Subject: CNC gantry drill for steel plate, with its own console

Hello,

We equip small steel fabricators and want to build a CNC gantry plate drill with a free-standing operator's console. We plan on ten machines a year. Our customers now mark out and drill floor plates and base plates by hand, one hole at a time.

Their usual blank is 1,580 x 3,590 mm and 10 mm thick. The drill must reach all of it. They also drill stacks up to 80 mm deep, weighing up to 4 t. Holes are 12 to 30 mm in mild steel, placed within 0.5 mm. Their drilling data call for 9 kN of thrust and 63 N m at the spindle. Tools weigh up to 10 kg and have Morse 4 shanks, some with a tang and some with an M16 draw thread. Changing them by hand is fine. Between holes we want at least 7 m/min.

Plates arrive by overhead crane, so nothing may stand above the blank while it is loaded. The same crane has to set the machine up, and it lifts 5 t. The bay is 7.5 m long and 4 m wide, and must hold the console and everything that moves. Hold-down gear in these shops fits 28 mm DIN 650 T-slots.

The shops are dry, between 5 and 35 °C, with swarf and grinding dust. Cutting paste is brushed on. The supply is 415 V three-phase, and we can count on 10 kW. An emergency stop must bring the axes to rest before their power goes, and the head must not drop when the supply fails.

We need to build each machine for under 80,000 euros, including bought parts. How you get there is up to you.

Regards,
Product manager, workshop machinery

The designer's answer:

**What the plate and the drill ask for**

The drill must cover 1,580 x 3,590 mm, and the gantry must then get clear of the plate for the crane. I give the long axis X 4,000 of travel, the cross axis Y 1,700 and the upright axis Z 300.

The main load is 9 kN straight up at the drill. It acts 730 ahead of the gantry's middle, so it tips the gantry with 9 x 0.73 = 6.6 kN m.

**Move the gantry, not the plate**

A moving table would sweep 2 x 3,590 = 7,180 mm, leaving 320 of the bay for covers and console. It would also have to carry 4 t back and forth. A moving gantry with saddle, head and counterweight is about 1.4 t, so the plate stays still.

The gantry runs on raised side frames beside the bed. With rails at bed level it would need legs about 420 high, which would add their own flex under the tipping moment. Here short risers, 49 and 89 high, carry the beam.

**A bed the crane can lift**

A one-piece cast bed is estimated at 6.5 t, too much for a 5 t crane. I split it into a ribbed base 220 high and five slot plates, each 2,000 x 1,000 x 100. Even a solid plate that size would weigh 1.44 t, and the base is estimated at 2 t.

All are sand-cast grey iron. One slot-plate pattern serves fifty castings a year, which helps the cost. The base is stress-relieved and its top faced, so the plates sit metal to metal. Each plate has six M16 screws, and 20 mm dowels line up the joints. Twelve levellers are turned from above through the slot floors.

**Side frames: one guides, one follows**

The frames are welded S235 hollow section, because sawn tube needs no tooling at ten a year. The right frame has two size 45 rails 250 apart with four blocks, and sets the direction. The left has one rail and two blocks.

The rail seats are milled after welding and stress relief, each with a shoulder for the rail. In the worst case the head is at the left limit and the left rail takes all the tipping. Its front block then sees 9 x 0.89 / 2 + 6.6 / 0.6 = 15 kN, against a rating of 77.6 kN.

**A closed beam against twist**

The drill hangs 588 ahead of the beam's middle, so thrust twists the beam as well as bending it. An open section would be soft in twist. I use a closed box 300 x 340 of 15 mm plate with six diaphragms. At mid-span it bends about 0.03 mm, and its twist adds about 0.05 mm at the drill. The beam is welded, its flanges are faced underneath, and it is bolted and dowelled to the risers.

The saddle is a ground plate 59 thick, because it carries the head's overhang between the Y and Z guides.

**Three screws, two ways of turning**

X could have a screw on each side, but that adds a second long ball screw, servo and drive. The cost aim decides for one 50 x 40 screw between the right chords, midway between the guiding rails.

Lead matters here. At 7 m/min a lead of 10 would need 700 rpm, and a 50 mm screw of this length whips at about 760 rpm even with fully clamped ends. If the bearings don't clamp them, it whips at about 335, which rules out a lead of 20 and its 350 rpm too. A lead of 40 needs 175 rpm. Bearing pairs hold both ends, and the front pair can float 2 each way as the screw warms.

On Y, a turning 40 mm screw on simple supports would whip near 770 rpm, too close to the 700 it needs. So the 40 x 10 screw is stretched between two posts and stands still. The servo rides on the saddle and turns the nut in two 7012 bearings.

| Axis | Needed | Drive, rated |
|---|---|---|
| X | 1.4 t at 1 m/s² = 1.4 kN, plus friction | 7.7 N m x 3 on lead 40: 3.1 kN |
| Y | 0.65 t at 1 m/s² = 0.65 kN, plus friction | 7.7 N m x 2 on lead 10: 8.3 kN |
| Z | 9 kN | 10 N m x 2 on lead 10: 10.7 kN |

These forces allow 0.855 for losses. X and Y share one servo type, so one spare serves both.

**A head that stays up**

The Z screw pushes 420 behind the spindle. That moment, 9 x 0.42 = 3.8 kN m, goes into four size 30 blocks 450 apart: 4.2 kN each against 38.7 kN. The nut bracket has a long foot with eight M10 screws for the same reason.

The head is estimated at 210 kg. A brake alone could hold it, but a broken belt would leave the whole weight to drive the screw backwards. Two roller chains therefore lead to a 120 kg steel weight behind the beam. The remaining 90 kg needs only 0.7 N m at the motor, and the spring brake holds 12.

**Spindle for Morse 4**

A 4 kW induction motor gives 26.5 N m, too little to drive the spindle directly. A 24:60 toothed belt gives 63 N m and 576 rpm, and an inverter slows it for large drills. A 30 mm drill at 0.25 mm per turn needs about 2,000 x 0.25 x 30² / 8 = 56 N m.

The shaft is 42CrMo4, induction-hardened and ground in the taper. It runs in five 7010 bearings, three of them at the nose. A drawbolt under a screwed cap pulls the holder in and pushes it out; a slot takes tanged shanks.

Shaft, bearings and sleeve form a cartridge that comes out downwards. Its iron housing is sand-cast with a cored relief, so only two 50 mm lands of its bore need finishing.

**Holding the work**

A welded fixture carries the blank with its underside 260 above the bed. The 12 mm drill's point stops 160 above the bed, so it cannot cut it. Fifteen legs and eighteen stays share the 4 t, about 1.2 kN each on average. Edge clamps take work to 15 thick over their pads, or 20 without; stacks are strapped from the T-slots.

**Dust, oil and cables**

Eight fabric bellows cover the X and Y guides and the Y screw. The Z guides have only the wipers on their blocks. A pump oils all fourteen blocks and the X and Z nuts. The turning Y nut has a grease nipple.

Three drag chains carry the cables. Motor and encoder cables run unbroken from drive to motor, and only 24 V is joined in boxes. Two fans draw 120 m³/h through the console; an estimated 450 W of loss warms that air by about 12 K.

**Assembly and service**

Level and grout the bed, then tie the side frames to its cross slots. Fit X rails and screw, gantry ends and beam. Saddle, carrier, Y screw and head follow, then the counterweight, cables, covers, fixture and console. Belts are tensioned at slotted or oversize holes. The bellows are held by hook-and-loop tape and peel off.

**Check against the brief**

- Reach: met by the travels. The smallest margin is 40 mm, at the right edge.
- Clear loading: met. With the gantry parked, the lamp is the foremost part and stands 43 behind the blank.
- Stacks of 80 mm and 4 t: met, with 120 mm between the raised 12 mm drill and the stack. The 4 t, spread evenly, adds about 12 MPa to the stringers' 150 below; S235 yields at 235.
- 9 kN thrust: the drive and guides meet it, the Y blocks with 9 x 0.4 / 0.27 / 2 + 9 / 4 = 9 kN against 49.5. The life of the spindle bearings has to be worked out. The fixture is to be tested. All of it in the middle of one 835 mm stringer gives about 150 MPa even if the ends turn. The stringers are 60 deep for this: at 40 they would see 270 MPa, which is above yield. The side rails are 40 deep, with a stay halfway between their legs. That keeps them at about 145 MPa instead of 290. The plate spreads some of it.
- 63 N m and 12 to 30 mm holes: not shown. 26.5 x 2.5 x 0.95 = 63 N m has no margin on a guessed belt loss, and the motor's fan cools less when slowed for large drills. Its lasting torque has to be worked out, and a larger motor fitted if that falls short.
- Morse 4 and 10 kg tools: met with the drawbolt. Tanged shanks hold by the taper alone, so heavy tools need the draw thread. Whether any heavy tool has only a tang is still to be asked.
- Holes within 0.5 mm: to be tested. An X screw 10 K warmer than the plate is 0.4 mm out over the blank's length, so its warming has to be worked out first.
- 7 m/min: met. Even if the bearings don't clamp its ends, the X screw whips at about 335 rpm, well above the 175 it needs.
- Bay: met without the fence, at about 6.6 x 3.4 m with all movement. That leaves 0.6 m of the width for the fence.
- 5 t crane: met; the base is the heaviest lift.
- 28 mm T-slots: met.
- Supply: met. While the spindle cuts, X and Y stand. Its motor takes at most √3 x 400 x 8.5 = 5.9 kVA, Z 2 kW, the 24 V supply 0.24 and losses 0.45: 8.6 of 10 kW.
- Stop: met for the axes, which need about 0.15 s; torque goes off after 0.5 s. The spindle's stopping time is to be tested.
- Head on power failure: met by the brake as long as the Z belt holds. If the belt breaks it is missed, because the unbalanced 90 kg can sink. The Z screw must have its own spring brake above its pulley, closed whenever the fence is open and able to hold the head and a 10 kg tool with the chains off: 220 x 9.81 x 0.01 / (2π) = 3.4 N m. Its mount over the belt guard, a longer screw end and its wiring have to be worked out.
- Dust and temperature: to be tested, above all the uncovered Z guides and the life of the bellows. In a shop at 35 °C the console's air reaches about 47 °C; its drives must be rated for that.
- 80,000 euros: not costed. The machine has to be priced before release, fence and Z brake included. The single X screw, shared servo, repeated slot plate and tube frames serve it.

Some limits stay open until the buyer has answered. Holes above a fixture tube, and so all within 50 mm of the plate's edges, need the plate moved or packed up, or else movable supports in the fixture, and holes under an edge clamp need the clamp shifted. Work lying on the bed is out of reach. The drill has no enclosure, so the bay needs fencing. At the left end of Y a cable guard sticks out about 390 past the screw post, and that side must be kept clear. Guarding is missed until a fence around both comes with the machine, its gates wired to the safety relay; its line within the 4 m bay and its price have to be worked out.

**No fence yet, and a head that hangs on one belt**

The model that follows still lacks the fence and the Z screw's brake. Both hold up its release.

design.py (build123d, millimetres) builds the pieces and their assembly, and ends with product, the parts list, where each made piece names the folder of its shop programs. Its other words: bodies: what moves as one, the first standing still; joins: how the copies of a body hold; joints: a tree, each at 0 in the pose drawn; stops: copies that meet at the end of a range; couples: gears, screws, belts and cables; cables: drawn only; order: each copy with the way it comes from, and how far; show: about six seconds of the product at work; stands: false if it is held, hung or bolted down; mounted: what a wall, door or bench holds; slings: cloth or cord fast to two bodies; carries: the load of its use; yearly: how many are made in a year; spec: the ratings, loads, sizes and flows of such a product; drives: what moves each axis; tools: tool points with their payload; unit: two parts of one bought reducer or screw; tolerances: datums, sizes and fits that matter, by piece. Part 1 of 6:

FILE: design.py
"""CNC gantry plate drill with a free-standing console.

Machine X runs along the bed (y here), machine Y across it (x here), machine Z upright.
Each section gives its pieces, and then sets them in place in the order of assembly.
"""

import math
from collections import defaultdict, namedtuple
from contextlib import contextmanager

from build123d import *


Tube = namedtuple("Tube", "w h wall length")
Bar = namedtuple("Bar", "w h length")
Plate = namedtuple("Plate", "w h t")
Fold = namedtuple("Fold", "length t base after before", defaults=[()])  # flanges: (angle, straight leg); inside radius t
Guide = namedtuple("Guide", "w h waist pitch screw sink height gap block_w block_l steel_l bolts tap")
BallScrew = namedtuple("BallScrew", "d lead nut_d nut_l flange_d flange_t flats circle")
Bearing = namedtuple("Bearing", "bore od w")
LockNut = namedtuple("LockNut", "d pitch od w")
Pulley = namedtuple("Pulley", "teeth pitch face bore key hub flanged")
Key = namedtuple("Key", "w h seat length")
Chain = namedtuple("Chain", "w h radius fixed moving")
Case = namedtuple("Case", "w h d")
Pin = namedtuple("Pin", "d length")

# Shop practice
FACING = 0.5  # machined off each face of a seating plate
SKIM = 1  # milled off a seat after its frame is welded and stress-relieved
LEAD_IN = 0.5
CAP_GAP = 0.4  # under the flange of a bearing cap, so that its spigot always clamps the rings
SENSOR_GAP = 2  # half the rated range of the proximity sensors
PITCH = {3: 0.5, 4: 0.7, 5: 0.8, 6: 1, 8: 1.25, 10: 1.5, 12: 1.75, 16: 2, 20: 2.5, 24: 3}
CLEAR = {3: 3.4, 4: 4.5, 5: 5.5, 6: 6.6, 8: 9, 10: 11, 12: 13.5, 16: 17.5, 20: 22}
COUNTERBORE = {4: 8, 8: 14, 10: 18, 12: 20, 16: 26}
CAP_HEAD = {3: (5.5, 2.5), 4: (7, 3), 5: (8.5, 4), 6: (10, 5), 8: (13, 6), 10: (16, 8), 12: (18, 10), 16: (24, 14)}  # ISO 4762, 12.9: head, key
HEX_HEAD = {8: (13, 5.3), 10: (16, 6.4), 12: (18, 7.5), 16: (24, 10), 20: (30, 12.5)}  # ISO 4017, 8.8: flats, height
HEX_NUT = {4: (7, 3.2), 5: (8, 4.7), 20: (30, 18)}  # ISO 4032: flats, height
DOWEL, SMALL_DOWEL = Pin(10, 30), Pin(8, 24)  # ISO 2338 m6, in holes reamed H7

# Bed
BED_W, BED_L, BED_H, BED_LIFT = 2000, 5000, 330, 10
SECTIONS = 5  # the T-slot top is milled in lengths that fit the largest table, which butt on the one bed casting
SECTION_L = BED_L // SECTIONS
SLAB_H, SLAB_RELIEF, SLAB_RIB, SLAB_RIM, BED_INSET, RIB_T = 100, 50, 66, 16, 12, 20
BASE_H = BED_H - SLAB_H - BED_LIFT
SLOT_W, SLOT_FOOT, SLOT_FOOT_H, SLOT_DEPTH = 28, 46, 20, 56  # T-slot DIN 650, size 28
LONG_SLOTS, LONG_PITCH, CROSS_SLOTS, CROSS_PITCH = 12, 167, 4, 250
RIB_X, RIB_PITCH, BOSS_D = 4 * LONG_PITCH, 500, 60
LIFT_HOLE_D, LIFT_HOLE_X, LIFT_HOLE_Z = 45, 500, 113
BED_DOWEL, BED_DOWEL_Z = Pin(20, 60), 72
LEVELLER_L, LEVELLER_THREAD, KEY_WAY_D = 50, 80, 25

# Side frames
FRAME_Y, FRAME_L, FIRST_STATION, BAY = 2640, 5200, 150, 1640
STATIONS = [FIRST_STATION + k * BAY for k in range(4)]
TIES = [CROSS_PITCH + 6 * CROSS_PITCH * k for k in range(4)]
RIGHT_X, RIGHT_GAUGE, LEFT_X = 1170, 250, -1120
RIGHT_FOOT, LEFT_FOOT = Plate(390, 440, 20), Plate(215, 240, 20)
RIGHT_LEG, LEFT_POST, LEFT_STUB = Tube(60, 100, 5, 485), Tube(60, 100, 5, 505), Tube(60, 100, 5, 310)
RIGHT_CHORD, LEFT_CHORD, LOWER_CHORD = Tube(80, 200, 6, FRAME_L), Tube(80, 140, 6, FRAME_L), Tube(60, 100, 5, FRAME_L)
CHORD_GAP = RIGHT_GAUGE - RIGHT_CHORD.w
LEG_TIE, CROSS_TUBE = Tube(80, 140, 6, RIGHT_GAUGE - RIGHT_LEG.w), Tube(100, 100, 5, CHORD_GAP)
BRACE_ANGLE = 39
BRACE = Tube(100, 80, 4, RIGHT_LEG.length / math.sin(math.radians(BRACE_ANGLE)))
FOOT_GUSSET, TALL_GUSSET, LOW_GUSSET = Plate(60, 170, 10), Plate(65, 60, 10), Plate(65, 42, 10)
TIE_PLATE, TIE_WEB, TIE_RIB_GAUGE, TIE_RIB_LAND, CAP_T = Plate(65, 400, 20), Plate(400, 255, 8), 150, 3, 5
NODE_PLATE, NODE_LAP = Plate(400, 170, 8), 85  # tie webs and node plates lap so far up the chord
APRON_ANGLE, APRON_TOP, APRON_HEM = 18, 652, 30
APRONS, TRAYS = 4, 3  # folded in lengths, which are butt-welded and dressed flush
TRAY_Y, TRAY_Z = 2700, 600
TRAY = Fold(1500, 2, 117, [(90, 50)], [(90, 50)])
RIGHT_TOP = RIGHT_FOOT.t + RIGHT_LEG.length + RIGHT_CHORD.h
LEFT_TOP = LEFT_FOOT.t + LEFT_POST.length + LEFT_CHORD.h

# Travels between the soft limits, from the pose as drawn. Beyond each end come the limit switch, room to brake, and then the buffer:
# with 20 ms of delay and 1 m/s2, X and Y stop in 11.5 and Z in 5.1.
# X runs the gantry to the very end of the frames. The drill, 730 ahead of the gantry's middle, covers the bed from its front edge to 4000; the gantry parks over the rest
X_TRAVEL, Y_TRAVEL, Z_TRAVEL = (-2950, 1050), (-880, 820), (-190, 110)
OVERTRAVEL, BRAKING, Z_BRAKING = 2, 13, 6
X_RANGE, Y_RANGE, Z_RANGE = ((low - OVERTRAVEL - room, high + OVERTRAVEL + room) for (low, high), room in ((X_TRAVEL, BRAKING), (Y_TRAVEL, BRAKING), (Z_TRAVEL, Z_BRAKING)))

# Profile rails, sizes 45, 35 and 30
X_GUIDE = Guide(45, 38, 33, 105, 12, 17, 70, 9.5, 86, 139.4, 97, 60, 10)
Y_GUIDE = Guide(34, 29, 25, 80, 8, 12, 55, 7.5, 70, 112.4, 80, 50, 8)
Z_GUIDE = Guide(28, 26, 20, 80, 8, 12, 45, 6, 60, 97.4, 70, 40, 8)
X_RAIL_L, Y_RAIL_L, Z_RAIL_L = 4980, 2040, 890
X_SEAT, X_SEATS = Bar(60, 19, 16 * X_GUIDE.pitch), 3  # in lengths that are each milled in one set-up of the welded frame
Y_SEAT, DATUM_H = Bar(50, 19, Y_RAIL_L), 6

# Gantry
GANTRY_Y, SOLE_L, BLOCK_SPAN = 3680, 750, 600
RIGHT_SOLE, LEFT_SOLE = Plate(360, SOLE_L, 24), Plate(120, SOLE_L, 24)
RIGHT_RISER, LEFT_RISER, RISER_GAUGE = Bar(50, 49, SOLE_L), Bar(40, 89, SOLE_L), 100
RIGHT_FLANGE, LEFT_FLANGE, FLANGE_Y = Plate(150, 680, 24), Plate(80, 680, 24), 3665
FLANGE_BOLTS, FLANGE_DOWELS = (-318, 175, 305), (-293, 265)
SKIRT, KNEE = Plate(SOLE_L, 70, 10), Plate(120, 300, 15)
WEDGE, WEDGE_HEEL, WEDGE_TOE, WEDGE_GAUGE = Plate(250, 80, 25), 30, (30, 14), 190
BEAM_X, BEAM_Y, BEAM_L, BEAM_D, BEAM_H, BEAM_T = 42, 3388, 2600, 300, 340, 15
BEAM_END, DIAPHRAGMS = Plate(411, BEAM_H, 10), 6
BOX_L = BEAM_L - 2 * BEAM_END.t
RIGHT_SOLE_Z, LEFT_SOLE_Z = (top + X_SEAT.h + X_GUIDE.height for top in (RIGHT_TOP, LEFT_TOP))
BEAM_Z = RIGHT_SOLE_Z + RIGHT_SOLE.t + RIGHT_RISER.h + RIGHT_FLANGE.t
BEAM_TOP = BEAM_Z + BEAM_H
Y_RAIL_Z, Y_GAUGE, Y_BLOCK_SPAN = 1065, 270, 170
POST_FACES, POST_D, POST_FOOT, POST_NECK, POST_TOP = (-1258, 1305), 265, 92, 46, 1435
POST_T, POST_CHEEK_T, POST_BASE, POST_PAD = 25, 10, Plate(POST_FOOT, POST_D, 19), Plate(POST_FOOT, 140, 5)
HATCH, HATCH_AT = Plate(100, 160, 3), (-22, 195)
CABLE_COVER, CABLE_COVER_X, CABLE_COVER_H = Fold(465, 2, 106, [(90, 158)], [(90, 50)]), 980, 125

# Bellows
RIGHT_SHIELD, LEFT_SHIELD = Plate(370, 155, 5), Plate(140, 110, 5)
RIGHT_BELLOWS_Z, LEFT_BELLOWS_Z = 730, 690
SHIELD_GAP = 5  # between the left gantry shields and the rail seat's shoulder
X_BELLOWS_Y, X_PLEAT, X_PLEATS = (-195, 5475), 30, 80
BELLOWS_ARM, ARM_PAD, ARM_REACH = Bar(40, 15, 312), X_SEAT._replace(length=76), 275
RIGHT_JOINTS, LEFT_JOINTS = (575, 1340, 2220), (385, 1235, 2280)
BEAM_BELLOWS_X, BEAM_BELLOWS_Y, BEAM_JOINTS = (-1160, 1180), 3265, (-873, -524, 460, 815)
BEAM_SHIELD, BEAM_PLEAT, BEAM_PLEATS = Plate(145, 418, 3), 20, 51
BOOT_D, BOOT_ROOT, BOOT_FLANGE, BOOT_PLEATS = 88, 44, 120, (46, 51)  # a pleat opens to 40 and shuts to 2.2
FABRIC_T, STRAP_W, STRAP_T = 1, 14, 2  # the fabric is 0.4 thick, and the flat bellows have a stiffener in each fold

# Saddle and counterweight
HEAD_X, SADDLE_Z = 10, 890
SADDLE = Plate(300, 940, 59)  # its thickness keeps the drill's point within 0.1 under 9 kN of thrust
SADDLE_BACK = BEAM_Y - Y_SEAT.h - Y_GUIDE.height
SADDLE_FACE, SADDLE_TOP = SADDLE_BACK - SADDLE.t, SADDLE_Z + SADDLE.h
CHEEK, CHEEK_STEP = Plate(366, 548, 20), (246, 162)
CHEEK_Z = SADDLE_TOP - CHEEK.h
NECK_W, NECK_H = 36, 50  # each counterbalance arm stands on a neck
SHOULDER_Z = SADDLE_TOP - NECK_H
Y_CASE_WALL, Y_MOTOR_PLATE, Y_CASE_SPAN = Plate(68, 330, 15), Plate(184, 346, 12), 155
Y_CASE_Z, Y_WALL_Z, Y_CASE_LID = 1312, 1325, Plate(Y_CASE_WALL.w - 2, Y_CASE_SPAN + Y_CASE_WALL.t, 5)
CHAIN_GUARD, CHAIN_GUARD_Z, CHAIN_GUARD_CUT = Plate(142, 255, 3), 1255, 12
WING_L, WING_Z, WING_ROOT, WING_TIP = 420, 120, 90, 40  # the guard's wing, along the chain's upper run
CARRIER_W = SADDLE.w - 2 * CHEEK.t
Z_MOTOR_PLATE, MOTOR_LEDGE = Plate(CARRIER_W - 4, 348, 15), Bar(30, 20, 180)
Z_GAUGE, Z_BLOCKS = 110, (1155, 1605)
ARM, ARM_Y, ARM_GAUGE, ARM_GAP = Plate(760, 75, 8), 3470, 260, 40
FRONT_FALL, REAR_FALL, SPROCKET_R, SPROCKET_TEETH, SPROCKET_Z = 3130, 3755, 39, 19, 1870
WEIGHT, WEIGHT_Z, YOKE = Plate(320, 445, 90), 1075, Plate(330, 150, 25)
ROD_D, ROD_L, ROD_Y, BUSH_D, PIN_D = 30, 935, 3825, 34, 12
CAGE_TOP, CAGE_YOKE, ROD_FOOT = 1560, Plate(YOKE.w + 10, 110, 15), Bar(60, 20, YOKE.w + 10)

# Head
SLIDE_Z, SLIDE_H = 957, 833
SLIDE_BACK, SLIDE_SIDE, SLIDE_FRONT = Plate(194, SLIDE_H, 24), Plate(77, SLIDE_H, 20), Plate(196, SLIDE_H, 19)
SLIDE_Y = SADDLE_FACE - Z_GUIDE.height
SLIDE_FACE = SLIDE_Y - SLIDE_BACK.t - SLIDE_SIDE.w - SLIDE_FRONT.t
LUG, LUG_Z = Plate(50, 40, 15), 1490
SPINDLE_Y, NOSE_Z, TIP_Z, DRILL_D = 2950, 905, 680, 12
HOUSING_Z, HOUSING_H, HOUSING_W, HOUSING_NOSE, HOUSING_CORNER = 980, 210, 146, 82, 20
HOUSING_PLATE = Plate(SLIDE_FRONT.w, HOUSING_H, 24)
SLEEVE_D, SLEEVE_FLANGE, SLEEVE_FLANGE_T, SLEEVE_L, SLEEVE_LAND = 100, 140, 15, 220, 50
MORSE_D, MORSE_TAPER, MORSE_L = 31.267, 0.05194, 107  # Morse taper 4, DIN 228
TANG_W, TANG_END = 12.2, 121  # takes the tang of a DIN 228 B shank, 11.9 thick and 117.5 deep
CASE_X, CASE_Y, CASE_H, CASE_WALL, CASE_FLOOR_T, CASE_LID_T = (-95, 256), (2845, 3088), 90, 15, 20, 15
SHELF_Y, SHELF_W = 2760, 200
LID_EDGE, TAKE_UP, BELT_HATCH, BELT_HATCH_X = 55, 5, Plate(130, 76, 2), 85
MOTOR_D, MOTOR_L, COWL_L, MOTOR_ANGLE = 194, 412, 152, 14
MOTOR_Z = HOUSING_Z + HOUSING_H + CASE_FLOOR_T + CASE_H + CASE_LID_T

# Drives
X_SCREW = BallScrew(50, 40, 75, 138, 110, 18, 85, 93)  # nut flanges DIN 69051, form B; the ball tracks are left off
Y_SCREW = BallScrew(40, 10, 63, 93, 93, 14, 70, 78)
Z_SCREW = BallScrew(32, 10, 50, 90, 80, 12, 62, 65)
SIX_HOLES, EIGHT_HOLES = (0, 45, 135, 180, 225, 315), (15, 45, 135, 165, 195, 225, 315, 345)  # DIN 69051 patterns 1 and, from size 40, 2
X_BEARING, Y_BEARING, Z_BEARING = Bearing(40, 80, 18), Bearing(60, 95, 18), Bearing(25, 52, 15)  # 7208, 7012, 7205; seats k5 and H6
TAIL_BEARING, SPINDLE_BEARING = Bearing(20, 47, 14), Bearing(50, 80, 16)  # 6204, 7010
KM5, KM8, KM10, KM12 = LockNut(25, 1.5, 38, 9), LockNut(40, 1.5, 58, 11), LockNut(50, 1.5, 70, 13), LockNut(60, 2, 80, 13)  # KMK, with locking screw
KEY_6, KEY_8, SHORT_KEY, KEY_12 = Key(6, 6, 3.5, 36), Key(8, 7, 4, 28), Key(8, 7, 4, 22), Key(12, 8, 5, 32)  # DIN 6885 A
SERVO_PULLEY, X_PULLEY = Pulley(28, 5, 32, 22, KEY_6, 40, True), Pulley(84, 5, 32, 30, KEY_8, 50, False)
Y_PULLEY, Z_PULLEY = Pulley(56, 5, 32, 60, SHORT_KEY, 0, False), Pulley(56, 5, 32, 20, KEY_6, 40, False)
MOTOR_PULLEY, SPINDLE_PULLEY = Pulley(24, 8, 38, 28, KEY_8, 48, True), Pulley(60, 8, 38, 40, KEY_12, 0, False)
NUT_THREAD, TENSION_HOLE = 14, 12
HUB_L, X_BELT_L, FEED_BELT_L, SPINDLE_BELT_L = 14, 720, 600, 640
SERVO_W, SERVO_FLANGE_T, SERVO_CIRCLE, SERVO_SHAFT_L, SPIGOT_D = 130, 12, 145, 58, 110
MOTOR_CIRCLE, MOTOR_SHAFT_L = 130, 60  # IEC flange B14, 160
SERVO_TORQUE, BRAKE_SERVO_TORQUE, MOTOR_TORQUE, EFFICIENCY = 7.7, 10, 26.5, 0.855  # N m; belt and screw together
SHOULDER_T, SPIGOT_T, COVER_T, FLOAT = 10, 4, 10, 2
X_SCREW_Z, X_THREAD, X_NUT_Y = 700, (500, 4760), 3630
X_CIRCLE, Y_CIRCLE, Z_CIRCLE, SPINDLE_CIRCLE = 98, 118, 68, 120
X_SPACER_L, Y_SPACER_L, Z_SPACER_L = 28, 52, 22
BRIDGE, BRIDGE_Z, X_MOTOR_PLATE = Plate(CHORD_GAP, 130, 24), 606, Plate(160, 225, 12)
SWITCH = Case(26, 40, 12)
X_GUARD, X_GUARD_Z = Fold(366, 2, 156, [(90, 64)], [(90, 64)]), 590
Z_GUARD, Z_GUARD_Y = Fold(280, 2, 98, [(90, 41), (-90, 18)], [(90, 41), (-90, 18)]), 3460
X_BRACKET, Z_BRACKET_T, Z_BRACKET_NECK = Plate(CHORD_GAP - 2 * (SWITCH.d + SENSOR_GAP), 150, 56), 60, 56
Z_BRACKET_FOOT, Z_BRACKET_SCREWS, Z_BRACKET_ROWS = Plate(Z_BRACKET_NECK, 120, 40), (30, 32), 4  # the screws' gauge and pitch
FITTING_PLATE = Plate(X_BRACKET.w, X_BRACKET.t, 4)
Y_SCREW_Y, Y_SCREW_Z = 3460, 1385
Z_SCREW_Y, Z_THREAD, Z_NUT_Z, TAIL_T = 3370, (1263, 1710), 1552, 24
BUFFER_D, BUFFER_L, Z_BUFFER_GAUGE, Z_BUFFER_Y = 40, 30, 104, -32  # each can give 12 before steel meets steel
X_BUFFER_Z = 805  # level with the gantry's sole
X_STOP, Y_STOP, STRIKER = Plate(CHORD_GAP, 220, 25), Bar(50, 50, 62), Bar(40, BEAM_Y - SADDLE_BACK - SWITCH.d - SENSOR_GAP, 100)
Z_DOG, Z_DOG_Z = Plate(80, 40, 15), 1565

# Drag chains
X_CHAIN, Y_CHAIN, Z_CHAIN = Chain(80, 40, 75, 1950, 600), Chain(80, 40, 85, 650, 500), Chain(50, 30, 100, 150, 150)
X_CHAIN_AT, Y_CHAIN_AT, Z_CHAIN_AT = (1405, 4350, TRAY_Z + TRAY.t), (-255, 3625, BEAM_TOP), (195, 3415, 1620)
LINK_PITCH, LINK_WALL, END_LINK_T = 50, 7, 6

# Fixture and work
FIXTURE_W, FIXTURE_Y, FIXTURE_PITCH, FIXTURE_ROWS, FIXTURE_TOP = 1580, 115, 885, 5, 590
FIXTURE_RAIL = Tube(50, 40, 4, (FIXTURE_ROWS - 1) * FIXTURE_PITCH + 50)
FIXTURE_BEARER = FIXTURE_RAIL._replace(length=FIXTURE_W - 2 * FIXTURE_RAIL.w)
FIXTURE_STRINGER, STRINGERS_X = FIXTURE_RAIL._replace(h=60, length=FIXTURE_PITCH - FIXTURE_RAIL.w), (135, 345, 555)
SIDE_SHOE, MIDDLE_SHOE = Plate(80, 115, 12), Plate(220, 115, 12)
FIXTURE_LEG = FIXTURE_RAIL._replace(length=FIXTURE_TOP - FIXTURE_RAIL.h - BED_H - SIDE_SHOE.t)
FIXTURE_STAY, STAY_X, RAIL_STAY_X = Bar(16, 30, FIXTURE_LEG.length + SIDE_SHOE.t), 372, 776  # they stand beside the long T-slots; four lie partly over a cross slot, with 11 of their 30 on the land
WORK = Plate(FIXTURE_W, FIXTURE_RAIL.length, 10)
WORK_Y = FIXTURE_Y + (FIXTURE_ROWS - 1) * FIXTURE_PITCH / 2
WORK_HOLE_X, WORK_HOLE_PITCH, WORK_HOLES = 650, 250, 12
CLAMP, CLAMP_PAD = Tube(80, 50, 10, 40), Plate(115, 70, 5)  # a slice of channel, and the flat that spreads its grip

# Console
CONSOLE_X, CONSOLE_W, CONSOLE_FRONT, CONSOLE_BACK, CONSOLE_Z, SHEET = 1475, 400, -820, -480, 75, 2
CURVE_R, CURVE_ANGLE, DESK_L, DESK_ANGLE = 1550, 34, 625, 29
CONSOLE_D, INNER_W = CONSOLE_BACK - CONSOLE_FRONT, CONSOLE_W - 2 * SHEET
PLINTH_RAIL, PLINTH_TIE = Tube(25, 25, 2, CONSOLE_W), Tube(25, 25, 2, CONSOLE_D - 50)
CONTROL, CONTROL_AT, KEYBOARD, KEYBOARD_AT = Case(262, 180, 50), 430, Case(262, 104, 40), 258
BUTTON_ROW, BUTTONS_X, PANEL_HOLE = 131, (-100, -70, -40, 13, 76, 114), 22.5  # IEC 60947-5-1
VENT, VENT_AT, ISOLATOR, ISOLATOR_AT, LOCK_AT = Case(150, 150, 55), (-675, 865), Case(66, 66, 42), (-680, 680), (-580, 1138)
DUCT, DUCT_AT = Fold(490, SHEET, 117, [(90, 56)], [(90, 56)]), (-562, 340)
REAR_COVER, BACKPLATE, BACKPLATE_Y, BACKPLATE_Z = Plate(392, 1110, SHEET), Plate(346, 820, 5), -800, 550
SERVO_DRIVE, INVERTER, SUPPLY, RESISTOR = Case(100, 200, 180), Case(130, 160, 165), Case(60, 125, 120), Case(200, 50, 35)
BREAKER, CONTACTOR, SAFETY_RELAY, TERMINALS = Case(54, 85, 75), Case(45, 85, 95), Case(45, 100, 115), Case(120, 60, 50)
FUSES, INLET = Case(60, 70, 60), Case(204, 204, 20)
BOARD, BOARD_HOLES, BOARD_LIFT = Plate(110, 80, 1.6), (100, 70), 10
BOARD_INPUT, BOARD_OUTPUT, BOARD_PITCH = (0, -33), (11, 33), 5.08
JUNCTION_BOX, SADDLE_BOX, SPLITTER = Case(80, 170, 110), Case(120, 120, 70), Case(50, 110, 25)
OIL_PUMP, DISTRIBUTOR, OIL_HOLE = Case(110, 170, 110), Case(20, 100, 18), 8
OIL_TEE, TEE_AT, TEE_RUN, TEE_HOLES = Case(30, 28, 18), (3355, 1461), -6, [(-8, 8), (8, 8)]


# ---------------------------------------------------------------- placing, fastening, order

UP, DOWN, LEFT, RIGHT, FORE, AFT = (0, 0, 1), (0, 0, -1), (-1, 0, 0), (1, 0, 0), (0, -1, 0), (0, 1, 0)
BOTH = (-1, 1)
ON_FLOOR = (Align.CENTER, Align.CENTER, Align.MIN)
ON_EDGE = (Align.CENTER, Align.MIN)
S235, DC01, C45, IRON = "mild steel S235", "steel DC01", "steel C45", "cast iron"
GREEN, NAVY, BROWN, BLACKENED = "#72d2ac paint", "#1b1d38 paint", "#7d6a66 paint", "blackened steel"

# One hole: d is the thread's major diameter if tapped; a blind one has its depth of full thread.
Bore = namedtuple("Bore", "at way d depth tapped blind head sink reamed", defaults=[False, False, 0, 0, False])
PIECES, CLAMPING, PLACES, HOLES, THREADS = {}, {}, defaultdict(list), defaultdict(list), defaultdict(list)
BODIES, BODY_OF, EARTH_STUDS, JOINS, REAMED_TOGETHER, STEPS = defaultdict(list, frame=[]), {}, {}, [], [], [[]]


def name_of(function):
    return function.__name__.removeprefix("make_").replace("_", " ").capitalize()


def made(material=S235, finish=GREEN):
    def enter(function):
        PIECES[name_of(function)] = {"folder": function.__name__.removeprefix("make_"), "material": material, "finish": finish}
        return function
    return enter


def bought(what, material="steel", finish="steel", **more):
    def enter(function):
        PIECES[name_of(function)] = {"bought": what, "material": material, "finish": finish, **more}
        return function
    return enter


def at(x, y, z, up=UP, along=None):
    """A place whose own z points up, and whose own x points along; upright plates keep their own y upward."""
    return Location(Plane((x, y, z), along or {UP: RIGHT, DOWN: RIGHT, FORE: RIGHT, AFT: LEFT, RIGHT: AFT, LEFT: FORE}[up], up))


def point(place, xyz):
    return tuple(round(v, 3) + 0.0 for v in (place * Pos(*xyz)).position)


def direction(place, xyz):
    return tuple(round(v, 6) + 0.0 for v in (place * Pos(*xyz)).position - place.position)


def grid(w, h, x=0, y=0):
    return sorted({(x + i * w / 2, y + j * h / 2) for i in BOTH for j in BOTH})


def circle(d, angles=(45, 135, 225, 315)):
    return [(d / 2 * math.cos(math.radians(a)), d / 2 * math.sin(math.radians(a))) for a in angles]


def row(pitch, count):
    return [(k - (count - 1) / 2) * pitch for k in range(count)]


def nearest(piece, xyz):
    """The numbers of a piece's copies, the nearest first."""
    return sorted(range(len(PLACES[piece])), key=lambda k: (PLACES[piece][k].position - Vector(xyz)).length)


def place(piece, body, *places, **joins):
    """Sets copies of a piece on a body. weld=["Leg", "Leg"] joins each to the two nearest legs; likewise press, glue and so on."""
    names = []
    for spot in places:
        PLACES[piece].append(spot)
        names.append(name := f"{piece}-{len(PLACES[piece])}")
        BODIES[body].append(name)
        BODY_OF[name] = body
        for kind, others in joins.items():
            for other in dict.fromkeys(others):
                JOINS.extend([name, f"{other}-{k + 1}", kind] for k in nearest(other, spot.position)[:others.count(other)])
    return names


def step(names, way=UP, travel=300, **more):
    how = {} if not STEPS[-1] else more or {"from": list(way), "travel": travel}
    STEPS[-1].append({"put": names, **how})


def put(piece, body, *places, way=UP, travel=300, singly=False, **joins):
    names = place(piece, body, *places, **joins)
    for lot in [[name] for name in names] if singly else [names]:
        step(lot, way, travel)


@contextmanager
def aside(group, way=UP, travel=600, **more):
    """What is put inside this block is built on the bench, and then goes in as one."""
    STEPS.append([])
    yield
    steps = STEPS.pop()
    STEPS[-1].append({"group": group, "steps": steps})
    step(["@" + group], way, travel, **more)


def hole(piece, *sizes, **more):
    if (bore := Bore(*sizes, **more)) not in HOLES[piece]:
        HOLES[piece].append(bore)


def hole_under(piece, spot, d, depth, **more):
    """A hole in the nearest copy of a piece, from a place in the machine down that place's z."""
    local = PLACES[piece][nearest(piece, spot.position)[0]].inverse() * spot
    hole(piece, point(local, (0, 0, 0)), direction(local, DOWN), d, depth, **more)


def tap_under(piece, spot, d, engaged, wall=None):
    hole_under(piece, spot, d, wall or math.ceil(engaged + 2 * PITCH[d]), tapped=True, blind=not wall)


def clamping_holes(piece, thickness, spots, d=6.6):
    """Holes by which a plate is screwed to the machine table"""
    CLAMPING[piece] = spots
    for x, y in spots:
        hole(piece, (x, y, 0), UP, d, thickness)


def thread(piece, male, d, pitch, z0, z1, x=0, y=0):
    THREADS[piece].append({"male": male, "d": d, "pitch": pitch, "from": [x, y, z0], "to": [x, y, z1]})


def screw_named(kind, d, length):
    name = f"{kind} M{d}x{length}"
    PIECES[name] = {"bought": f"{dict(Cap='ISO4762', Hex='ISO4017', Set='ISO4026')[kind[:3]]} M{d}x{length}"}
    return name


def fasten(piece, into, d, length, points, grip, way=DOWN, sink=0, wall=None, kind="Cap screw", slotted=False, clear=0, last=0, washer=0, then=None):
    """Screws through each copy of a piece (or its last ones), at points of its own, with their clearance and tapped holes.

    into: the other piece, or one for each copy; grip: the thickness passed; sink: the counterbore's depth; wall: the other piece's thickness, if it is tapped right through,
    or has a nut behind it where it is thinner than the screw;
    clear: an oversize hole, to tension a belt; then: the move that takes the drawn screws out into the open.
    """
    name, by_way = screw_named(kind, d, length), defaultdict(list)
    points = [(*p, grip)[:3] for p in points]
    for p in points * (not slotted):
        hole(piece, point(Location(), p), way, clear or CLEAR[d], grip, head=COUNTERBORE[d] if sink else 0, sink=sink)
    for k, copy in list(enumerate(PLACES[piece]))[-last:]:
        other = into[k] if isinstance(into, tuple) else into
        for p in points:
            mouth, body = copy * at(*p, tuple(-v for v in way)), BODY_OF[f"{piece}-{k + 1}"]
            if washer:
                by_way["washers", direction(mouth, UP)] += place("Washer", body, mouth)
            by_way["screws", direction(mouth, UP)] += place(name, body, mouth * Pos(0, 0, washer - sink))
            if into and (wall or d) < d:
                hole_under(other, mouth * Pos(0, 0, -grip), CLEAR[d], wall)
                by_way["nuts", direction(mouth, DOWN)] += place(f"Nut {d}", body, mouth * at(0, 0, -grip - wall, DOWN))
            elif into:
                tap_under(other, mouth * Pos(0, 0, -grip), d, length + sink - grip - washer, wall)
    for (lot, out), names in by_way.items():
        travel = 38 if lot == "nuts" else length + sink + 5
        step(names, out, travel, **({"path": [[v * travel for v in out], list(then)]} if then and lot != "nuts" else {}))


def dowel_named(pin):
    name = f"Dowel {pin.d}x{pin.length}"
    PIECES[name] = {"bought": f"ISO2338 {pin.d}x{pin.length}"}
    return name


def dowel(piece, into, pin, points, grip, way=DOWN, wall=None, then=None):
    """Pins across the joint under each copy of a piece, in holes reamed through both once it is aligned; the words are those of fasten"""
    points, by_way = [(*p, grip)[:3] for p in points], defaultdict(list)
    for p in points:
        hole(piece, point(Location(), p), way, pin.d, grip, reamed=True)
        for k, copy in enumerate(PLACES[piece]):
            other, joint = into[k] if isinstance(into, tuple) else into, copy * at(*p, tuple(-v for v in way)) * Pos(0, 0, -grip)
            hole_under(other, joint, pin.d, wall or pin.length / 2 + 2, blind=not wall, reamed=True)
            if [piece, other] not in REAMED_TOGETHER:
                REAMED_TOGETHER.append([piece, other])
            by_way[direction(joint, UP)] += place(dowel_named(pin), BODY_OF[f"{piece}-{k + 1}"], joint * Pos(0, 0, -pin.length / 2), press=[other])
    for out, names in by_way.items():
        step(names, out, travel := grip + pin.length, **({"path": [[v * travel for v in out], list(then)]} if then else {}))


def put_earth_stud(into, body, spot, wall):
    """A screw of its own, on bare metal, for the ring terminal of a protective conductor"""
    EARTH_STUDS[into] = body, spot
    put(screw_named("Cap screw", 5, 8), body, spot, way=direction(spot, UP), travel=70)
    if wall < 5:
        hole_under(into, spot, CLEAR[5], wall)
        put("Nut 5", body, spot * at(0, 0, -wall, DOWN), way=direction(spot, DOWN), travel=30)
    else:
        tap_under(into, spot, 5, 8, wall)


def put_grommet(d, into, body, spot, wall, drilled=True):
    if drilled:
        hole_under(into, spot, d, wall)
    put(f"Grommet {d}", body, spot, way=direction(spot, UP), travel=wall + 45, snap=[into])


def copies(piece, shape):
    return [spot * shape for spot in PLACES[piece]]


# ---------------------------------------------------------------- features that many pieces share

def tap_drill(d):
    return round(d - PITCH[d] + 0.01, 1)


def drill(piece):
    """Cuts the piece's holes. A blind thread has three pitches of tap drill, and the drill's point, below it."""
    tools = []
    for h in HOLES[piece]:
        plane = Plane(h.at, z_dir=h.way)
        tools.append(Solid.make_cylinder(h.d / 2, h.depth, plane))
        if h.sink:
            tools.append(Solid.make_cylinder(h.head / 2, h.sink + 1, plane.offset(-1)))
        if h.tapped and h.blind and "folder" in PIECES[piece]:
            core, run_out = tap_drill(h.d), 3 * PITCH[h.d]
            tools.append(Solid.make_cylinder(core / 2, run_out, plane.offset(h.depth)))
            tools.append(Solid.make_cone(core / 2, 0, 0.3 * core, plane.offset(h.depth + run_out)))
        elif h.blind and not h.tapped:
            tools.append(Solid.make_cone(h.d / 2, 0, 0.3 * h.d, plane.offset(h.depth)))
    if tools:
        add(tools, mode=Mode.SUBTRACT)


def block(w, h, z0, z1, spots=((0, 0),), mode=Mode.ADD):
    with Locations(*[(x, y, z0) for x, y in spots]):
        Box(w, h, z1 - z0, align=ON_FLOOR, mode=mode)


def boss(d, z0, z1, spots=((0, 0),), mode=Mode.ADD):
    with Locations(*[(x, y, z0) for x, y in spots]):
        Cylinder(d / 2, z1 - z0, align=ON_FLOOR, mode=mode)


def bore(d, z0, z1, spots=((0, 0),)):
    boss(d, z0, z1, spots, Mode.SUBTRACT)


def outline(*corners):
    """A polygon in the current sketch, through its corners in either sense."""
    area = sum(a[0] * b[1] - b[0] * a[1] for a, b in zip(corners, corners[1:] + corners[:1]))
    Polygon(*(corners if area > 0 else corners[::-1]), align=None)


def symmetric(*half):
    outline(*half, *[(-x, y) for x, y in half[::-1]])


def plate(piece, size, align=Align.CENTER, corner=0):
    with BuildPart() as part:
        with BuildSketch() as blank:
            Rectangle(size.w, size.h, align=align)
            if corner:
                fillet(blank.vertices(), corner)
        extrude(amount=size.t)
        drill(piece)
    return part.part


def gusset(size, land=10):
    with BuildPart() as part:
        with BuildSketch():
            outline((0, 0), (size.w, 0), (size.w, land), (land, size.h), (0, size.h))
        extrude(amount=size.t)
    return part.part


def tube(piece, size):
    with BuildPart() as part:
        with BuildSketch():
            RectangleRounded(size.w, size.h, 2 * size.wall)
            RectangleRounded(size.w - 2 * size.wall, size.h - 2 * size.wall, size.wall, mode=Mode.SUBTRACT)
        extrude(amount=size.length / 2, both=True)
        drill(piece)
    return part.part


def bar(piece, size):
    """Flat bar along x, lying on z = 0."""
    with BuildPart() as part:
        Box(size.length, size.w, size.h, align=ON_FLOOR)
        drill(piece)
    return part.part


def folded(size):
    """The section of a bent sheet, across x: its base lies on z = 0, from y = 0, and a positive angle folds up."""
    t = size.t
    with BuildSketch(Plane.YZ) as section:
        Rectangle(size.base, t, align=Align.MIN)
        for sense, start, flanges in ((1, size.base, size.after), (-1, 0, size.before)):
            middle, ahead = Vector(start, t / 2), Vector(sense, 0)
            for angle, leg in flanges:
                turn = sense * angle
                outward = ahead.rotate(Axis.Z, -math.copysign(90, turn))
                centre = middle - outward * 1.5 * t
                inner, outer = ([centre + outward.rotate(Axis.Z, turn * f) * r for f in (0, 0.5, 1)] for r in (t, 2 * t))
                ahead = ahead.rotate(Axis.Z, turn)
                with BuildLine():
                    ThreePointArc(*inner)
                    Polyline(inner[2], inner[2] + ahead * leg, outer[2] + ahead * leg, outer[2])
                    ThreePointArc(*outer)
                    Line(outer[0], inner[0])
                make_face()
                middle = (inner[2] + outer[2]) / 2 + ahead * leg
    return section.sketch


def bent(piece, size):
    with BuildPart() as part:
        extrude(folded(size), amount=size.length / 2, both=True)
        drill(piece)
    return part.part


def stepped(start, steps, inside=False):
    """(radius, z) along turned steps (diameter, z of its end[, diameter there]), with a lead-in on each standing edge."""
    sense, points, z = -1 if inside else 1, [], start
    for k, (d, end, *taper) in enumerate(steps):
        r0, r1 = d / 2, (taper or [d])[0] / 2
        before = (steps[k - 1][2:] or steps[k - 1])[0] / 2 if k else r0 - sense
        after = steps[k + 1][0] / 2 if k + 1 < len(steps) else r1 - sense
        points += [(r0 - sense * LEAD_IN, z), (r0, z + LEAD_IN)] if sense * (r0 - before) > LEAD_IN else [(r0, z)]
        points += [(r1, end - LEAD_IN), (r1 - sense * LEAD_IN, end)] if sense * (r1 - after) > LEAD_IN else [(r1, end)]
        z = end
    return list(dict.fromkeys(points))


def half_section(start, outside, inside):
    with BuildSketch(Plane.XZ) as section:
        hollow = stepped(start, inside, True) if inside else [(0, start), (0, outside[-1][1])]
        outline(*stepped(start, outside), *hollow[::-1])
    return section.sketch


def turned(piece, profile):
    with BuildPart() as part:
        revolve(half_section(*profile), Axis.Z)
        drill(piece)
    return part.part


def key_outline(key, shaft, z):
    """A round-ended key seat on the +x side of a shaft along z."""
    with BuildSketch(Plane((shaft / 2 - key.seat, 0, z), UP, RIGHT)) as seat:
        SlotOverall(key.length, key.w)
    return seat.sketch


def hexagon(flats, z):
    with BuildSketch(Plane.XY.offset(z)) as section:
        RegularPolygon(flats / 2, 6, major_radius=False, rotation=30)
    return section.sketch


# ---------------------------------------------------------------- standard parts

def make_cap_screw(d, length):
    head, key = CAP_HEAD[d]
    with BuildPart() as part:
        boss(head, 0, d)
        boss(d, -length, 0)
        extrude(hexagon(key, d), amount=-0.55 * d, mode=Mode.SUBTRACT)
    return part.part


def make_hex_bolt(d, length):
    flats, height = HEX_HEAD[d]
    with BuildPart() as part:
        extrude(hexagon(flats, 0), amount=height)
        boss(d, -length, 0)
    return part.part


def make_set_screw(d, length):
    with BuildPart() as part:
        boss(d, -length, 0)
        extrude(hexagon(d / 2, 0), amount=-d / 2, mode=Mode.SUBTRACT)
    return part.part


def make_dowel(d, length):
    with BuildPart() as part:
        boss(d, 0, length)
        chamfer(part.edges().filter_by(GeomType.CIRCLE), d / 10)
    return part.part


def hex_nut(d):
    flats, height = HEX_NUT[d]
    with BuildPart() as part:
        extrude(hexagon(flats, 0), amount=height)
        bore(d, 0, height)
    return part.part


@bought("ISO4032 M4")
def make_nut_4():
    return hex_nut(4)


@bought("ISO4032 M5")
def make_nut_5():
    return hex_nut(5)


def grommet(d, wall):
    """Its flange lies on z = 0, and its bead springs out behind the wall"""
    with BuildPart() as part:
        with BuildSketch(Plane.XZ):
            r = d / 2
            outline((r - 2, 2), (r + 3, 2), (r + 3, 0), (r, 0), (r, -wall - 0.3), (r + 0.8, -wall - 0.3), (r - 0.5, -wall - 3), (r - 2, -wall - 3))
        revolve(axis=Axis.Z)
    return part.part


@bought("cable grommet for a 25 hole in 15 plate, NBR", "rubber", "black rubber")
def make_grommet_25():
    return grommet(25, BEAM_T)


@bought("cable grommet for a 40 hole in 20 plate, NBR", "rubber", "black rubber")
def make_grommet_40():
    return grommet(40, CHEEK.t)


@bought("cable grommet for an 80 hole in 2 sheet, NBR", "rubber", "black rubber")
def make_grommet_80():
    return grommet(80, SHEET)


WASHER_T = 4


@bought("heavy washer DIN 7349, 8.4 x 21 x 4", finish="zinc steel")
def make_washer():
    with BuildPart() as part:
        boss(21, 0, WASHER_T)
        bore(8.4, 0, WASHER_T)
    return part.part


def rail_section(guide, play=0.0):
    w, n, h = guide.w / 2 + play, guide.waist / 2 + play, guide.h
    with BuildSketch(Plane.YZ) as section:
        symmetric((w, 0), (w, 0.45 * h), (n, 0.58 * h), (n, 0.68 * h), (w, 0.8 * h), (w, h + play))
    return section.sketch


def rail(piece, guide, length):
    with BuildPart() as part:
        extrude(rail_section(guide), amount=length / 2, both=True)
        drill(piece)
    return part.part


def rail_seat(piece, size, guide):
    """The rail lies against the datum shoulder on the +y side"""
    with BuildPart() as part:
        block(size.length, size.w, 0, size.h + DATUM_H)
        block(size.length, size.w, size.h, size.h + DATUM_H, [(0, (guide.w - size.w) / 2)], Mode.SUBTRACT)
        drill(piece)
    return part.part


def guide_block(piece, guide):
    with BuildPart() as part:
        block(guide.steel_l, guide.block_w, guide.gap, guide.height)
        block(guide.block_l, guide.block_w - 2, guide.gap, guide.height - 3)  # end caps and wipers
        extrude(rail_section(guide, 0.1), amount=guide.block_l, both=True, mode=Mode.SUBTRACT)
        drill(piece)
    return part.part


def fasten_rail(piece, into, guide, length, screw_length, wall, shift=0):
    fasten(piece, into, guide.screw, screw_length, [(x + shift, 0) for x in row(guide.pitch, (length - 40) // guide.pitch + 1)], guide.h, sink=guide.sink, wall=wall)


def ball_nut(piece, screw):
    """Its flange stands on z = 0, and its body points down."""
    with BuildPart() as part:
        with BuildSketch():
            Circle(screw.flange_d / 2)
            Rectangle(screw.flange_d, screw.flats, mode=Mode.INTERSECT)
        extrude(amount=screw.flange_t)
        boss(screw.nut_d - 0.04, screw.flange_t - screw.nut_l, 0)
        bore(screw.d + 0.1, -screw.nut_l, screw.flange_t)
        drill(piece)
    return part.part


def nut_holes(screw):
    return circle(screw.circle, EIGHT_HOLES if screw.d >= 40 else SIX_HOLES)


def shoulder(bearing):
    """The bore of a shoulder that bears on the outer ring only."""
    return round(bearing.od - 0.25 * (bearing.od - bearing.bore))


def bearing_ring(bearing, outer):
    race = bearing.bore + 0.32 * (bearing.od - bearing.bore)
    with BuildPart() as part:
        boss(bearing.od if outer else race, 0, bearing.w)
        boss(race + 5 + 0.1 * outer, 0.3 * bearing.w, 0.7 * bearing.w, mode=Mode.SUBTRACT if outer else Mode.ADD)  # the balls in their raceway
        bore(race + 0.1 if outer else bearing.bore, 0, bearing.w)
        for z in (0, bearing.w - 1) * outer:  # balls and cage lie below the faces
            bore(shoulder(bearing), z, z + 1)
    return part.part


def put_bearings(name, housing, shaft, spots, travel=150):
    for spot in spots:
        step(place(f"{name} outer ring", housing, spot) + place(f"{name} inner ring", shaft, spot), direction(spot, UP), travel)


def lock_nut(nut):
    with BuildPart() as part:
        boss(nut.od, 1, nut.w)
        boss(nut.d + 8, 0, 1)
        bore(nut.d, 0, nut.w)
        block(6, 6, 0, nut.w, circle(nut.od, (0, 90, 180, 270)), Mode.SUBTRACT)
    return part.part


def parallel_key(key):
    with BuildPart() as part:
        extrude(key_outline(key, 2 * key.seat, 0), amount=key.h)
    return part.part


def put_key(piece, body, spot, pulley):
    put(piece, body, spot * Pos(pulley.bore / 2 - pulley.key.seat, 0, 0), way=direction(spot, RIGHT), travel=12)


def pitch_radius(pulley):
    return pulley.teeth * pulley.pitch / (2 * math.pi)


def tip_radius(pulley):
    return pitch_radius(pulley) - {5: 0.57, 8: 0.69}[pulley.pitch]  # HTD 5M and 8M


def centres(small, large, belt_length):
    r, big = pitch_radius(small), pitch_radius(large)
    free = belt_length - math.pi * (r + big)
    return round((free + math.sqrt(free ** 2 - 8 * (big - r) ** 2)) / 4, 1)


def timing_pulley(piece, size):
    """Its teeth stand on z = 0, with the hub below and the keyway toward +x."""
    tip = tip_radius(size)
    with BuildPart() as part:
        with BuildSketch():
            Circle(tip)
            with PolarLocations(tip, size.teeth):
                Rectangle(0.84 * size.pitch, 0.58 * size.pitch, mode=Mode.SUBTRACT)
        extrude(amount=size.face)
        for z in (0, size.face - 2) * size.flanged:
            boss(2 * tip + 6, z, z + 2)
        if size.hub:
            boss(size.hub, -HUB_L, 0)
        bore(size.bore, -HUB_L, size.face)
        reach = size.bore / 2 + size.key.h - size.key.seat + 0.3
        block(reach, size.key.w, -HUB_L, size.face, [(reach / 2, 0)], Mode.SUBTRACT)
        drill(piece)
    return part.part


def put_pulley(piece, body, spot, size):
    put(piece, body, spot, way=direction(spot, UP), travel=80)
    if size.hub:
        hole(piece, (0, size.hub / 2, -HUB_L / 2), FORE, 6, (size.hub - size.bore) / 2 + 1, tapped=True)
        put(screw_named("Set screw", 6, 8), body, spot * at(0, size.bore / 2 + 8, -HUB_L / 2, AFT), way=direction(spot, AFT), travel=12)


def timing_belt(small, large, length, width):
    """Round the small pulley at the origin and the large one along +x; its teeth are left off."""
    span, r, big = centres(small, large, length), tip_radius(small), tip_radius(large)
    lean = math.asin((big - r) / span)
    with BuildPart() as part:
        with BuildSketch(Plane.XY.offset((small.face - width) / 2)):
            for grow, mode in ((0.3 * small.pitch, Mode.ADD), (0.02, Mode.SUBTRACT)):
                a, b = ((x - (radius + grow) * math.sin(lean), (radius + grow) * math.cos(lean)) for x, radius in ((0, r), (span, big)))
                with BuildLine():
                    ThreePointArc(a, (-r - grow, 0), (a[0], -a[1]))
                    Line((a[0], -a[1]), (b[0], -b[1]))
                    ThreePointArc((b[0], -b[1]), (span + big + grow, 0), b)
                    Line(b, a)
                make_face(mode=mode)
        extrude(amount=width)
    return part.part


SOCKET_GAUGE = 28
SOCKETS = grid(SOCKET_GAUGE, 0, 0, SERVO_W / 2 + 20)


def servo_case(piece, length):
    """Flange face on z = 0, body below, angled M23 sockets for power and encoder toward +y."""
    with BuildPart() as part:
        for corner, depth in ((6, SERVO_FLANGE_T), (38, length)):
            with BuildSketch() as section:
                Rectangle(SERVO_W, SERVO_W)
                chamfer(section.vertices(), corner)
            extrude(amount=-depth)
        boss(SPIGOT_D - 0.04, 0, 4)
        boss(86, -length - 22, -length)  # encoder
        block(20, 20, 20 - length, 40 - length, grid(SOCKET_GAUGE, 0, 0, SERVO_W / 2 + 8))
        boss(24, -length, 45 - length, SOCKETS)
        bore(SERVO_PULLEY.bore + 0.2, -length, 4)
        bore(61, 19.8 - length, -19.8)
        drill(piece)
    return part.part


def rotor(length, pulley, shaft_length, core=60):
    with BuildPart() as part:
        boss(pulley.bore, 2 - length, shaft_length)
        boss(core, 20 - length, -20)
        extrude(key_outline(pulley.key, pulley.bore, shaft_length - 22), amount=pulley.key.h)
    return part.part


def put_servo(unit, mount, body, shaft, spot, wall):
    step(place(f"{unit} case", body, spot) + place(f"{unit} shaft", shaft, spot), direction(spot, DOWN), 100)
    fasten(f"{unit} case", mount, 8, 22, [(*p, -SERVO_FLANGE_T) for p in circle(SERVO_CIRCLE)], SERVO_FLANGE_T, UP, wall=wall, last=1)
    put_pulley("Servo pulley", shaft, spot * Pos(0, 0, SERVO_SHAFT_L - SERVO_PULLEY.face), SERVO_PULLEY)


def cover_profile(bearing, screws, shaft):
    """A bearing cap: its spigot bears on the outer ring, and its bore is a gap seal round the shaft."""
    return -SPIGOT_T, [(bearing.od - 0.1, CAP_GAP), (screws + 20, COVER_T)], [(shoulder(bearing), -1), (shaft + 1, COVER_T)]


def spacer_profile(bearing, od, length):
    return 0, [(od, length)], [(bearing.bore + 0.1, length)]


def rubber_buffer(d, length, stud):
    with BuildPart() as part:
        boss(d, 0, length)
        fillet(part.edges().sort_by(Axis.Z)[-1], d / 10)
        boss(stud, -1.5 * stud, 0)
    return part.part


def put_buffer(piece, into, body, spot, stud):
    tap_under(into, spot, stud, 1.5 * stud)
    put(piece, body, spot, way=direction(spot, UP), travel=2 * stud)


DISTRIBUTORS, PORTS, PORT_D, PORT_H = defaultdict(list), row(12, 6), 9, 8
TEE_PORTS = [at(x, y, OIL_TEE.d / 2, way) for x, y, way in ((OIL_TEE.w / 2, TEE_RUN, RIGHT), (-OIL_TEE.w / 2, TEE_RUN, LEFT), (0, -OIL_TEE.h / 2, FORE))]
SERVO_L, BRAKE_SERVO_L = 150, 220
SERVO = "AC servo motor 130 flange, 400 V, 1.5 kW, 7.7 N m, 2000 rpm, with 2500-line encoder"
BRAKE_SERVO = "AC servo motor 130 flange, 400 V, 2 kW, 10 N m, 2000 rpm, with 2500-line encoder and 12 N m spring brake"


@bought(SERVO, "aluminium", "#5d6278 paint", grams=5000)
def make_servo_case():
    return servo_case("Servo case", SERVO_L)


@bought(SERVO, grams=2600)
def make_servo_shaft():
    return rotor(SERVO_L, SERVO_PULLEY, SERVO_SHAFT_L)


@bought(BRAKE_SERVO, "aluminium", "#5d6278 paint", grams=8000)
def make_brake_servo_case():
    return servo_case("Brake servo case", BRAKE_SERVO_L)


@bought(BRAKE_SERVO, grams=4000)
def make_brake_servo_shaft():
    return rotor(BRAKE_SERVO_L, SERVO_PULLEY, SERVO_SHAFT_L)


@bought("timing pulley HTD 5M, 28 teeth, 25 mm belt, flanged, bore 22, keyway")
def make_servo_pulley():
    return timing_pulley("Servo pulley", SERVO_PULLEY)


@bought("high-power timing belt HTD 5M, 25 wide, endless, 600 long", "rubber", "black rubber", flexible=True)
def make_feed_belt():
    return timing_belt(SERVO_PULLEY, Y_PULLEY, FEED_BELT_L, 25)


@bought("parallel key DIN 6885 A 6 x 6 x 36")
def make_small_key():
    return parallel_key(KEY_6)


@bought("parallel key DIN 6885 A 8 x 7 x 28")
def make_key():
    return parallel_key(KEY_8)


@bought("parallel key DIN 6885 A 8 x 7 x 22")
def make_short_key():
    return parallel_key(SHORT_KEY)


@bought("parallel key DIN 6885 A 12 x 8 x 32")
def make_large_key():
    return parallel_key(KEY_12)


@bought("bearing lock nut KMK 5, M25 x 1.5, with locking insert")
def make_lock_nut_25():
    return lock_nut(KM5)


@bought("bearing lock nut KMK 8, M40 x 1.5, with locking insert")
def make_lock_nut_40():
    return lock_nut(KM8)


@bought("bearing lock nut KMK 10, M50 x 1.5, with locking insert")
def make_lock_nut_50():
    return lock_nut(KM10)


@bought("bearing lock nut KMK 12, M60 x 2, with locking insert")
def make_lock_nut_60():
    return lock_nut(KM12)


@bought("rubber buffer 40 x 30, stud M8", "rubber", "black rubber")
def make_buffer():
    return rubber_buffer(BUFFER_D, BUFFER_L, 8)

@bought("oil distributor, 6 ports with 0.1 ml metering valves, for 4 mm tube", "brass", "grey steel", grams=220)
def make_oil_distributor():
    """The main line enters at either end; ports that aren't used are plugged."""
    with BuildPart() as part:
        block(DISTRIBUTOR.w, DISTRIBUTOR.h, 0, DISTRIBUTOR.d)
        boss(PORT_D, DISTRIBUTOR.d, DISTRIBUTOR.d + PORT_H, [(0, y) for y in PORTS])
        drill("Oil distributor")
    return part.part


def put_distributor(into, body, *spots):
    for spot in spots:
        DISTRIBUTORS[into].append(spot)
    put("Oil distributor", body, *spots, way=direction(spots[0], UP), travel=30)
    fasten("Oil distributor", into, 5, 25, grid(0, DISTRIBUTOR.h - 14), DISTRIBUTOR.d, last=len(spots))


@bought("oil junction tee, 3 ports without valves, for 4 mm tube", "brass", "grey steel", grams=110)
def make_oil_tee():
    with BuildPart() as part:
        block(OIL_TEE.w, OIL_TEE.h, 0, OIL_TEE.d)
        with Locations(*TEE_PORTS):
            Cylinder(PORT_D / 2, PORT_H, align=ON_FLOOR)
        drill("Oil tee")
    return part.part


@bought("inductive proximity sensor 40 x 26 x 12, 24 V, PNP, 4 mm", "PBT", "#e0b020 plastic", grams=30)
def make_proximity_sensor():
    with BuildPart() as part:
        block(SWITCH.w, SWITCH.h, 0, SWITCH.d)
        chamfer(part.edges().filter_by(Axis.Z), 2)
        drill("Proximity sensor")
    return part.part


def trip_points(travel, dog, home):
    """Where the sensors sit, from the middle of their dog: its edge reaches the outer two just past the soft limits."""
    reach = dog / 2 + OVERTRAVEL
    return travel[0] - reach, travel[1] + reach - home, travel[1] + reach


def put_sensors(into, body, spots, wall):
    """Overtravel, home and overtravel"""
    put("Proximity sensor", body, *spots, way=direction(spots[0], UP), travel=30)
    fasten("Proximity sensor", into, 4, 12, grid(0, 24), SWITCH.d, sink=5, wall=wall, last=len(spots))


for km in (KM5, KM8, KM10, KM12):
    thread(f"Lock nut {km.d}", False, km.d, km.pitch, 0, km.w)
thread("Buffer", True, 8, PITCH[8], 0, -12)


# ---------------------------------------------------------------- bed

BASE_W, BASE_L = BED_W - 2 * BED_INSET, BED_L - 2 * BED_INSET
BASE_DRAFT, POCKET_DRAFT, POCKET_R = 1, 1.5, 10
SLAB_SCREWS = grid(2 * RIB_X, CROSS_PITCH) + grid(0, 3 * CROSS_PITCH)
LEVELLERS = grid(2 * RIB_X, 3 * CROSS_PITCH)  # under the cross slots, through whose floors a long key reaches them
BASE_LEVELLERS = [(x, middle + y) for middle in row(SECTION_L, SECTIONS) for x, y in LEVELLERS if middle * y >= 0]  # six a side
LONG_DRAINS, CROSS_DRAINS = grid(9 * LONG_PITCH, 2 * CROSS_PITCH), grid(10 * LONG_PITCH, 3 * CROSS_PITCH)  # in the slots' floors


def bed_pockets(height):
    """The cells between three long ribs; the cross ribs are staggered, so that no two meet in a hot spot"""
    x_end, y_end = (BASE_W - RIB_T) / 2 - 4, (BASE_L - RIB_T) / 2 - 4
    long_ribs, pockets = [-x_end, *row(RIB_X, 3), x_end], []
    for k, (x0, x1) in enumerate(zip(long_ribs, long_ribs[1:])):
        cross_ribs = [-y_end, *row(RIB_PITCH, BED_L // RIB_PITCH - k % 2), y_end]
        for y0, y1 in zip(cross_ribs, cross_ribs[1:]):
            with BuildPart() as cell:
                with BuildSketch() as plan:
                    with Locations(((x0 + x1) / 2, (y0 + y1) / 2)):
                        Rectangle(x1 - x0 - RIB_T, y1 - y0 - RIB_T)
                    corners = [v.center() for v in plan.vertices()]
                    if bosses := [(x, y) for x, y in BASE_LEVELLERS if x in (x0, x1) and y0 < y < y1]:
                        with Locations(*bosses):
                            Circle(BOSS_D / 2, mode=Mode.SUBTRACT)
                        fillet([v for v in plan.vertices() if v.center() not in corners], 15)
                extrude(amount=height, taper=POCKET_DRAFT)
                fillet([min(cell.edges().filter_by(Plane.XY, reverse=True), key=lambda e: (e.center() - c).length) for c in corners], POCKET_R)
            pockets.append(cell.part)
    return pockets


def bed_base_casting(stock=0):
    """Stands on z = 0, with its parting at the top."""
    lean, pockets = 2 * BASE_H * math.tan(math.radians(BASE_DRAFT)), bed_pockets(BASE_H + stock)
    with BuildPart() as part:
        with BuildSketch():
            Rectangle(BASE_W - lean, BASE_L - lean)
        extrude(amount=BASE_H + stock, taper=-BASE_DRAFT)
        fillet(part.edges().filter_by(Plane.XY, reverse=True), 10)
        add(pockets, mode=Mode.SUBTRACT)
    return part.part


@made(IRON)
def make_bed_base():
    with BuildPart() as part:
        add(bed_base_casting())
        drill("Bed base")
    return part.part


def lands(pitch, count):
    """Width and middles of the pockets under the whole lands between slots, and under the half lands at the edges."""
    edge = (pitch - SLAB_RIB) / 2 - SLAB_RIM
    return [(pitch - SLAB_RIB, row(pitch, count - 1)), (edge, row(pitch * count - 2 * SLAB_RIM - edge, 2))]


def slot_plate_reliefs():
    """A pocket under each land, so that a rib runs under every slot"""
    pockets, below = [], 4
    for width, xs in lands(LONG_PITCH, LONG_SLOTS):
        for length, ys in lands(CROSS_PITCH, CROSS_SLOTS):
            with BuildPart() as pocket:
                with BuildSketch(Plane.XY.offset(-below)):
                    RectangleRounded(width, length, 15)
                extrude(amount=SLAB_RELIEF + below, taper=8)
                fillet(pocket.edges().group_by(Axis.Z)[-1], 5)
            pockets += [Pos(x, y) * pocket.part for x in xs for y in ys]
    return pockets


@made(IRON, "#2b2933 paint")
def make_slot_plate():
    floor = SLAB_H - SLOT_DEPTH
    with BuildPart() as part:
        Box(BED_W, SECTION_L, SLAB_H, align=ON_FLOOR)
        add(slot_plate_reliefs(), mode=Mode.SUBTRACT)
        for plane, pitch, count in ((Plane.XZ, LONG_PITCH, LONG_SLOTS), (Plane.YZ, CROSS_PITCH, CROSS_SLOTS)):
            with BuildSketch(plane):
                with Locations(*[(x, floor) for x in row(pitch, count)]):
                    Rectangle(SLOT_W, SLOT_DEPTH, align=ON_EDGE)
                    Rectangle(SLOT_FOOT, SLOT_FOOT_H, align=ON_EDGE)
            extrude(amount=BED_W, both=True, mode=Mode.SUBTRACT)
        drill("Slot plate")
    return part.part


@bought("floor plate levelling screw M24 x 50, hexagon socket 12 on top, swivel steel pad 120")
def make_levelling_foot():
    with BuildPart() as part:
        boss(120, -BED_LIFT, -4)
        boss(24, -4, LEVELLER_L)
        extrude(hexagon(12, LEVELLER_L), amount=-15, mode=Mode.SUBTRACT)
    return part.part


@bought("T-slot nut DIN 508 M20 x 28", finish=BLACKENED)
def make_slot_nut():
    """z = 0 is the bed's top."""
    lip = SLOT_FOOT_H - SLOT_DEPTH
    with BuildPart() as part:
        block(44, 44, lip - 18, lip)
        block(44, SLOT_W - 0.4, lip, lip + 18)
        bore(20, lip - 18, lip + 18)
    return part.part


thread("Levelling foot", True, 24, PITCH[24], -4, LEVELLER_L)
thread("Slot nut", False, 20, PITCH[20], -18, -54)
SECTION_YS = [(k + 0.5) * SECTION_L for k in range(SECTIONS)]
put("Bed base", "frame", bed := at(0, BED_L / 2, BED_LIFT))
for x, y in grid(2 * LIFT_HOLE_X, BASE_L):
    hole("Bed base", (x, y, LIFT_HOLE_Z - BED_LIFT), AFT if y < 0 else FORE, LIFT_HOLE_D, 2 * RIB_T)
for x, y in BASE_LEVELLERS:
    hole("Bed base", (x, y, BASE_H), DOWN, KEY_WAY_D, BASE_H - LEVELLER_THREAD, blind=True)
    hole("Bed base", (x, y, 0), UP, 24, LEVELLER_THREAD, tapped=True)
for x, y in LEVELLERS:
    hole("Slot plate", (x, y, 0), UP, KEY_WAY_D, SLAB_H - SLOT_DEPTH)
put("Levelling foot", "frame", *[bed * Pos(*p) for p in BASE_LEVELLERS], way=DOWN, travel=60)
clamping_holes("Slot plate", SLAB_H - SLOT_DEPTH, LONG_DRAINS + CROSS_DRAINS, 8)
for x, y in grid(2 * RIB_X, 0):  # for lifting eyes
    hole("Slot plate", (x, y, SLAB_H), DOWN, 24, SLAB_H - SLAB_RELIEF, tapped=True, head=44, sink=8)
for x, y in grid(2 * RIB_X, SECTION_L):
    hole("Slot plate", (x, y, BED_DOWEL_Z), AFT if y < 0 else FORE, BED_DOWEL.d, BED_DOWEL.length / 2 + 2, blind=True, reamed=True)
for y in SECTION_YS:  # each plate slides onto the dowels of the one before, until their milled ends meet
    put("Slot plate", "frame", slab := at(0, y, BED_H - SLAB_H), way=AFT, travel=60)
    if y < SECTION_YS[-1]:
        put(dowel_named(BED_DOWEL), "frame", *[slab * at(side * RIB_X, (SECTION_L - BED_DOWEL.length) / 2, BED_DOWEL_Z, AFT) for side in BOTH], way=AFT, travel=60, press=["Slot plate"])
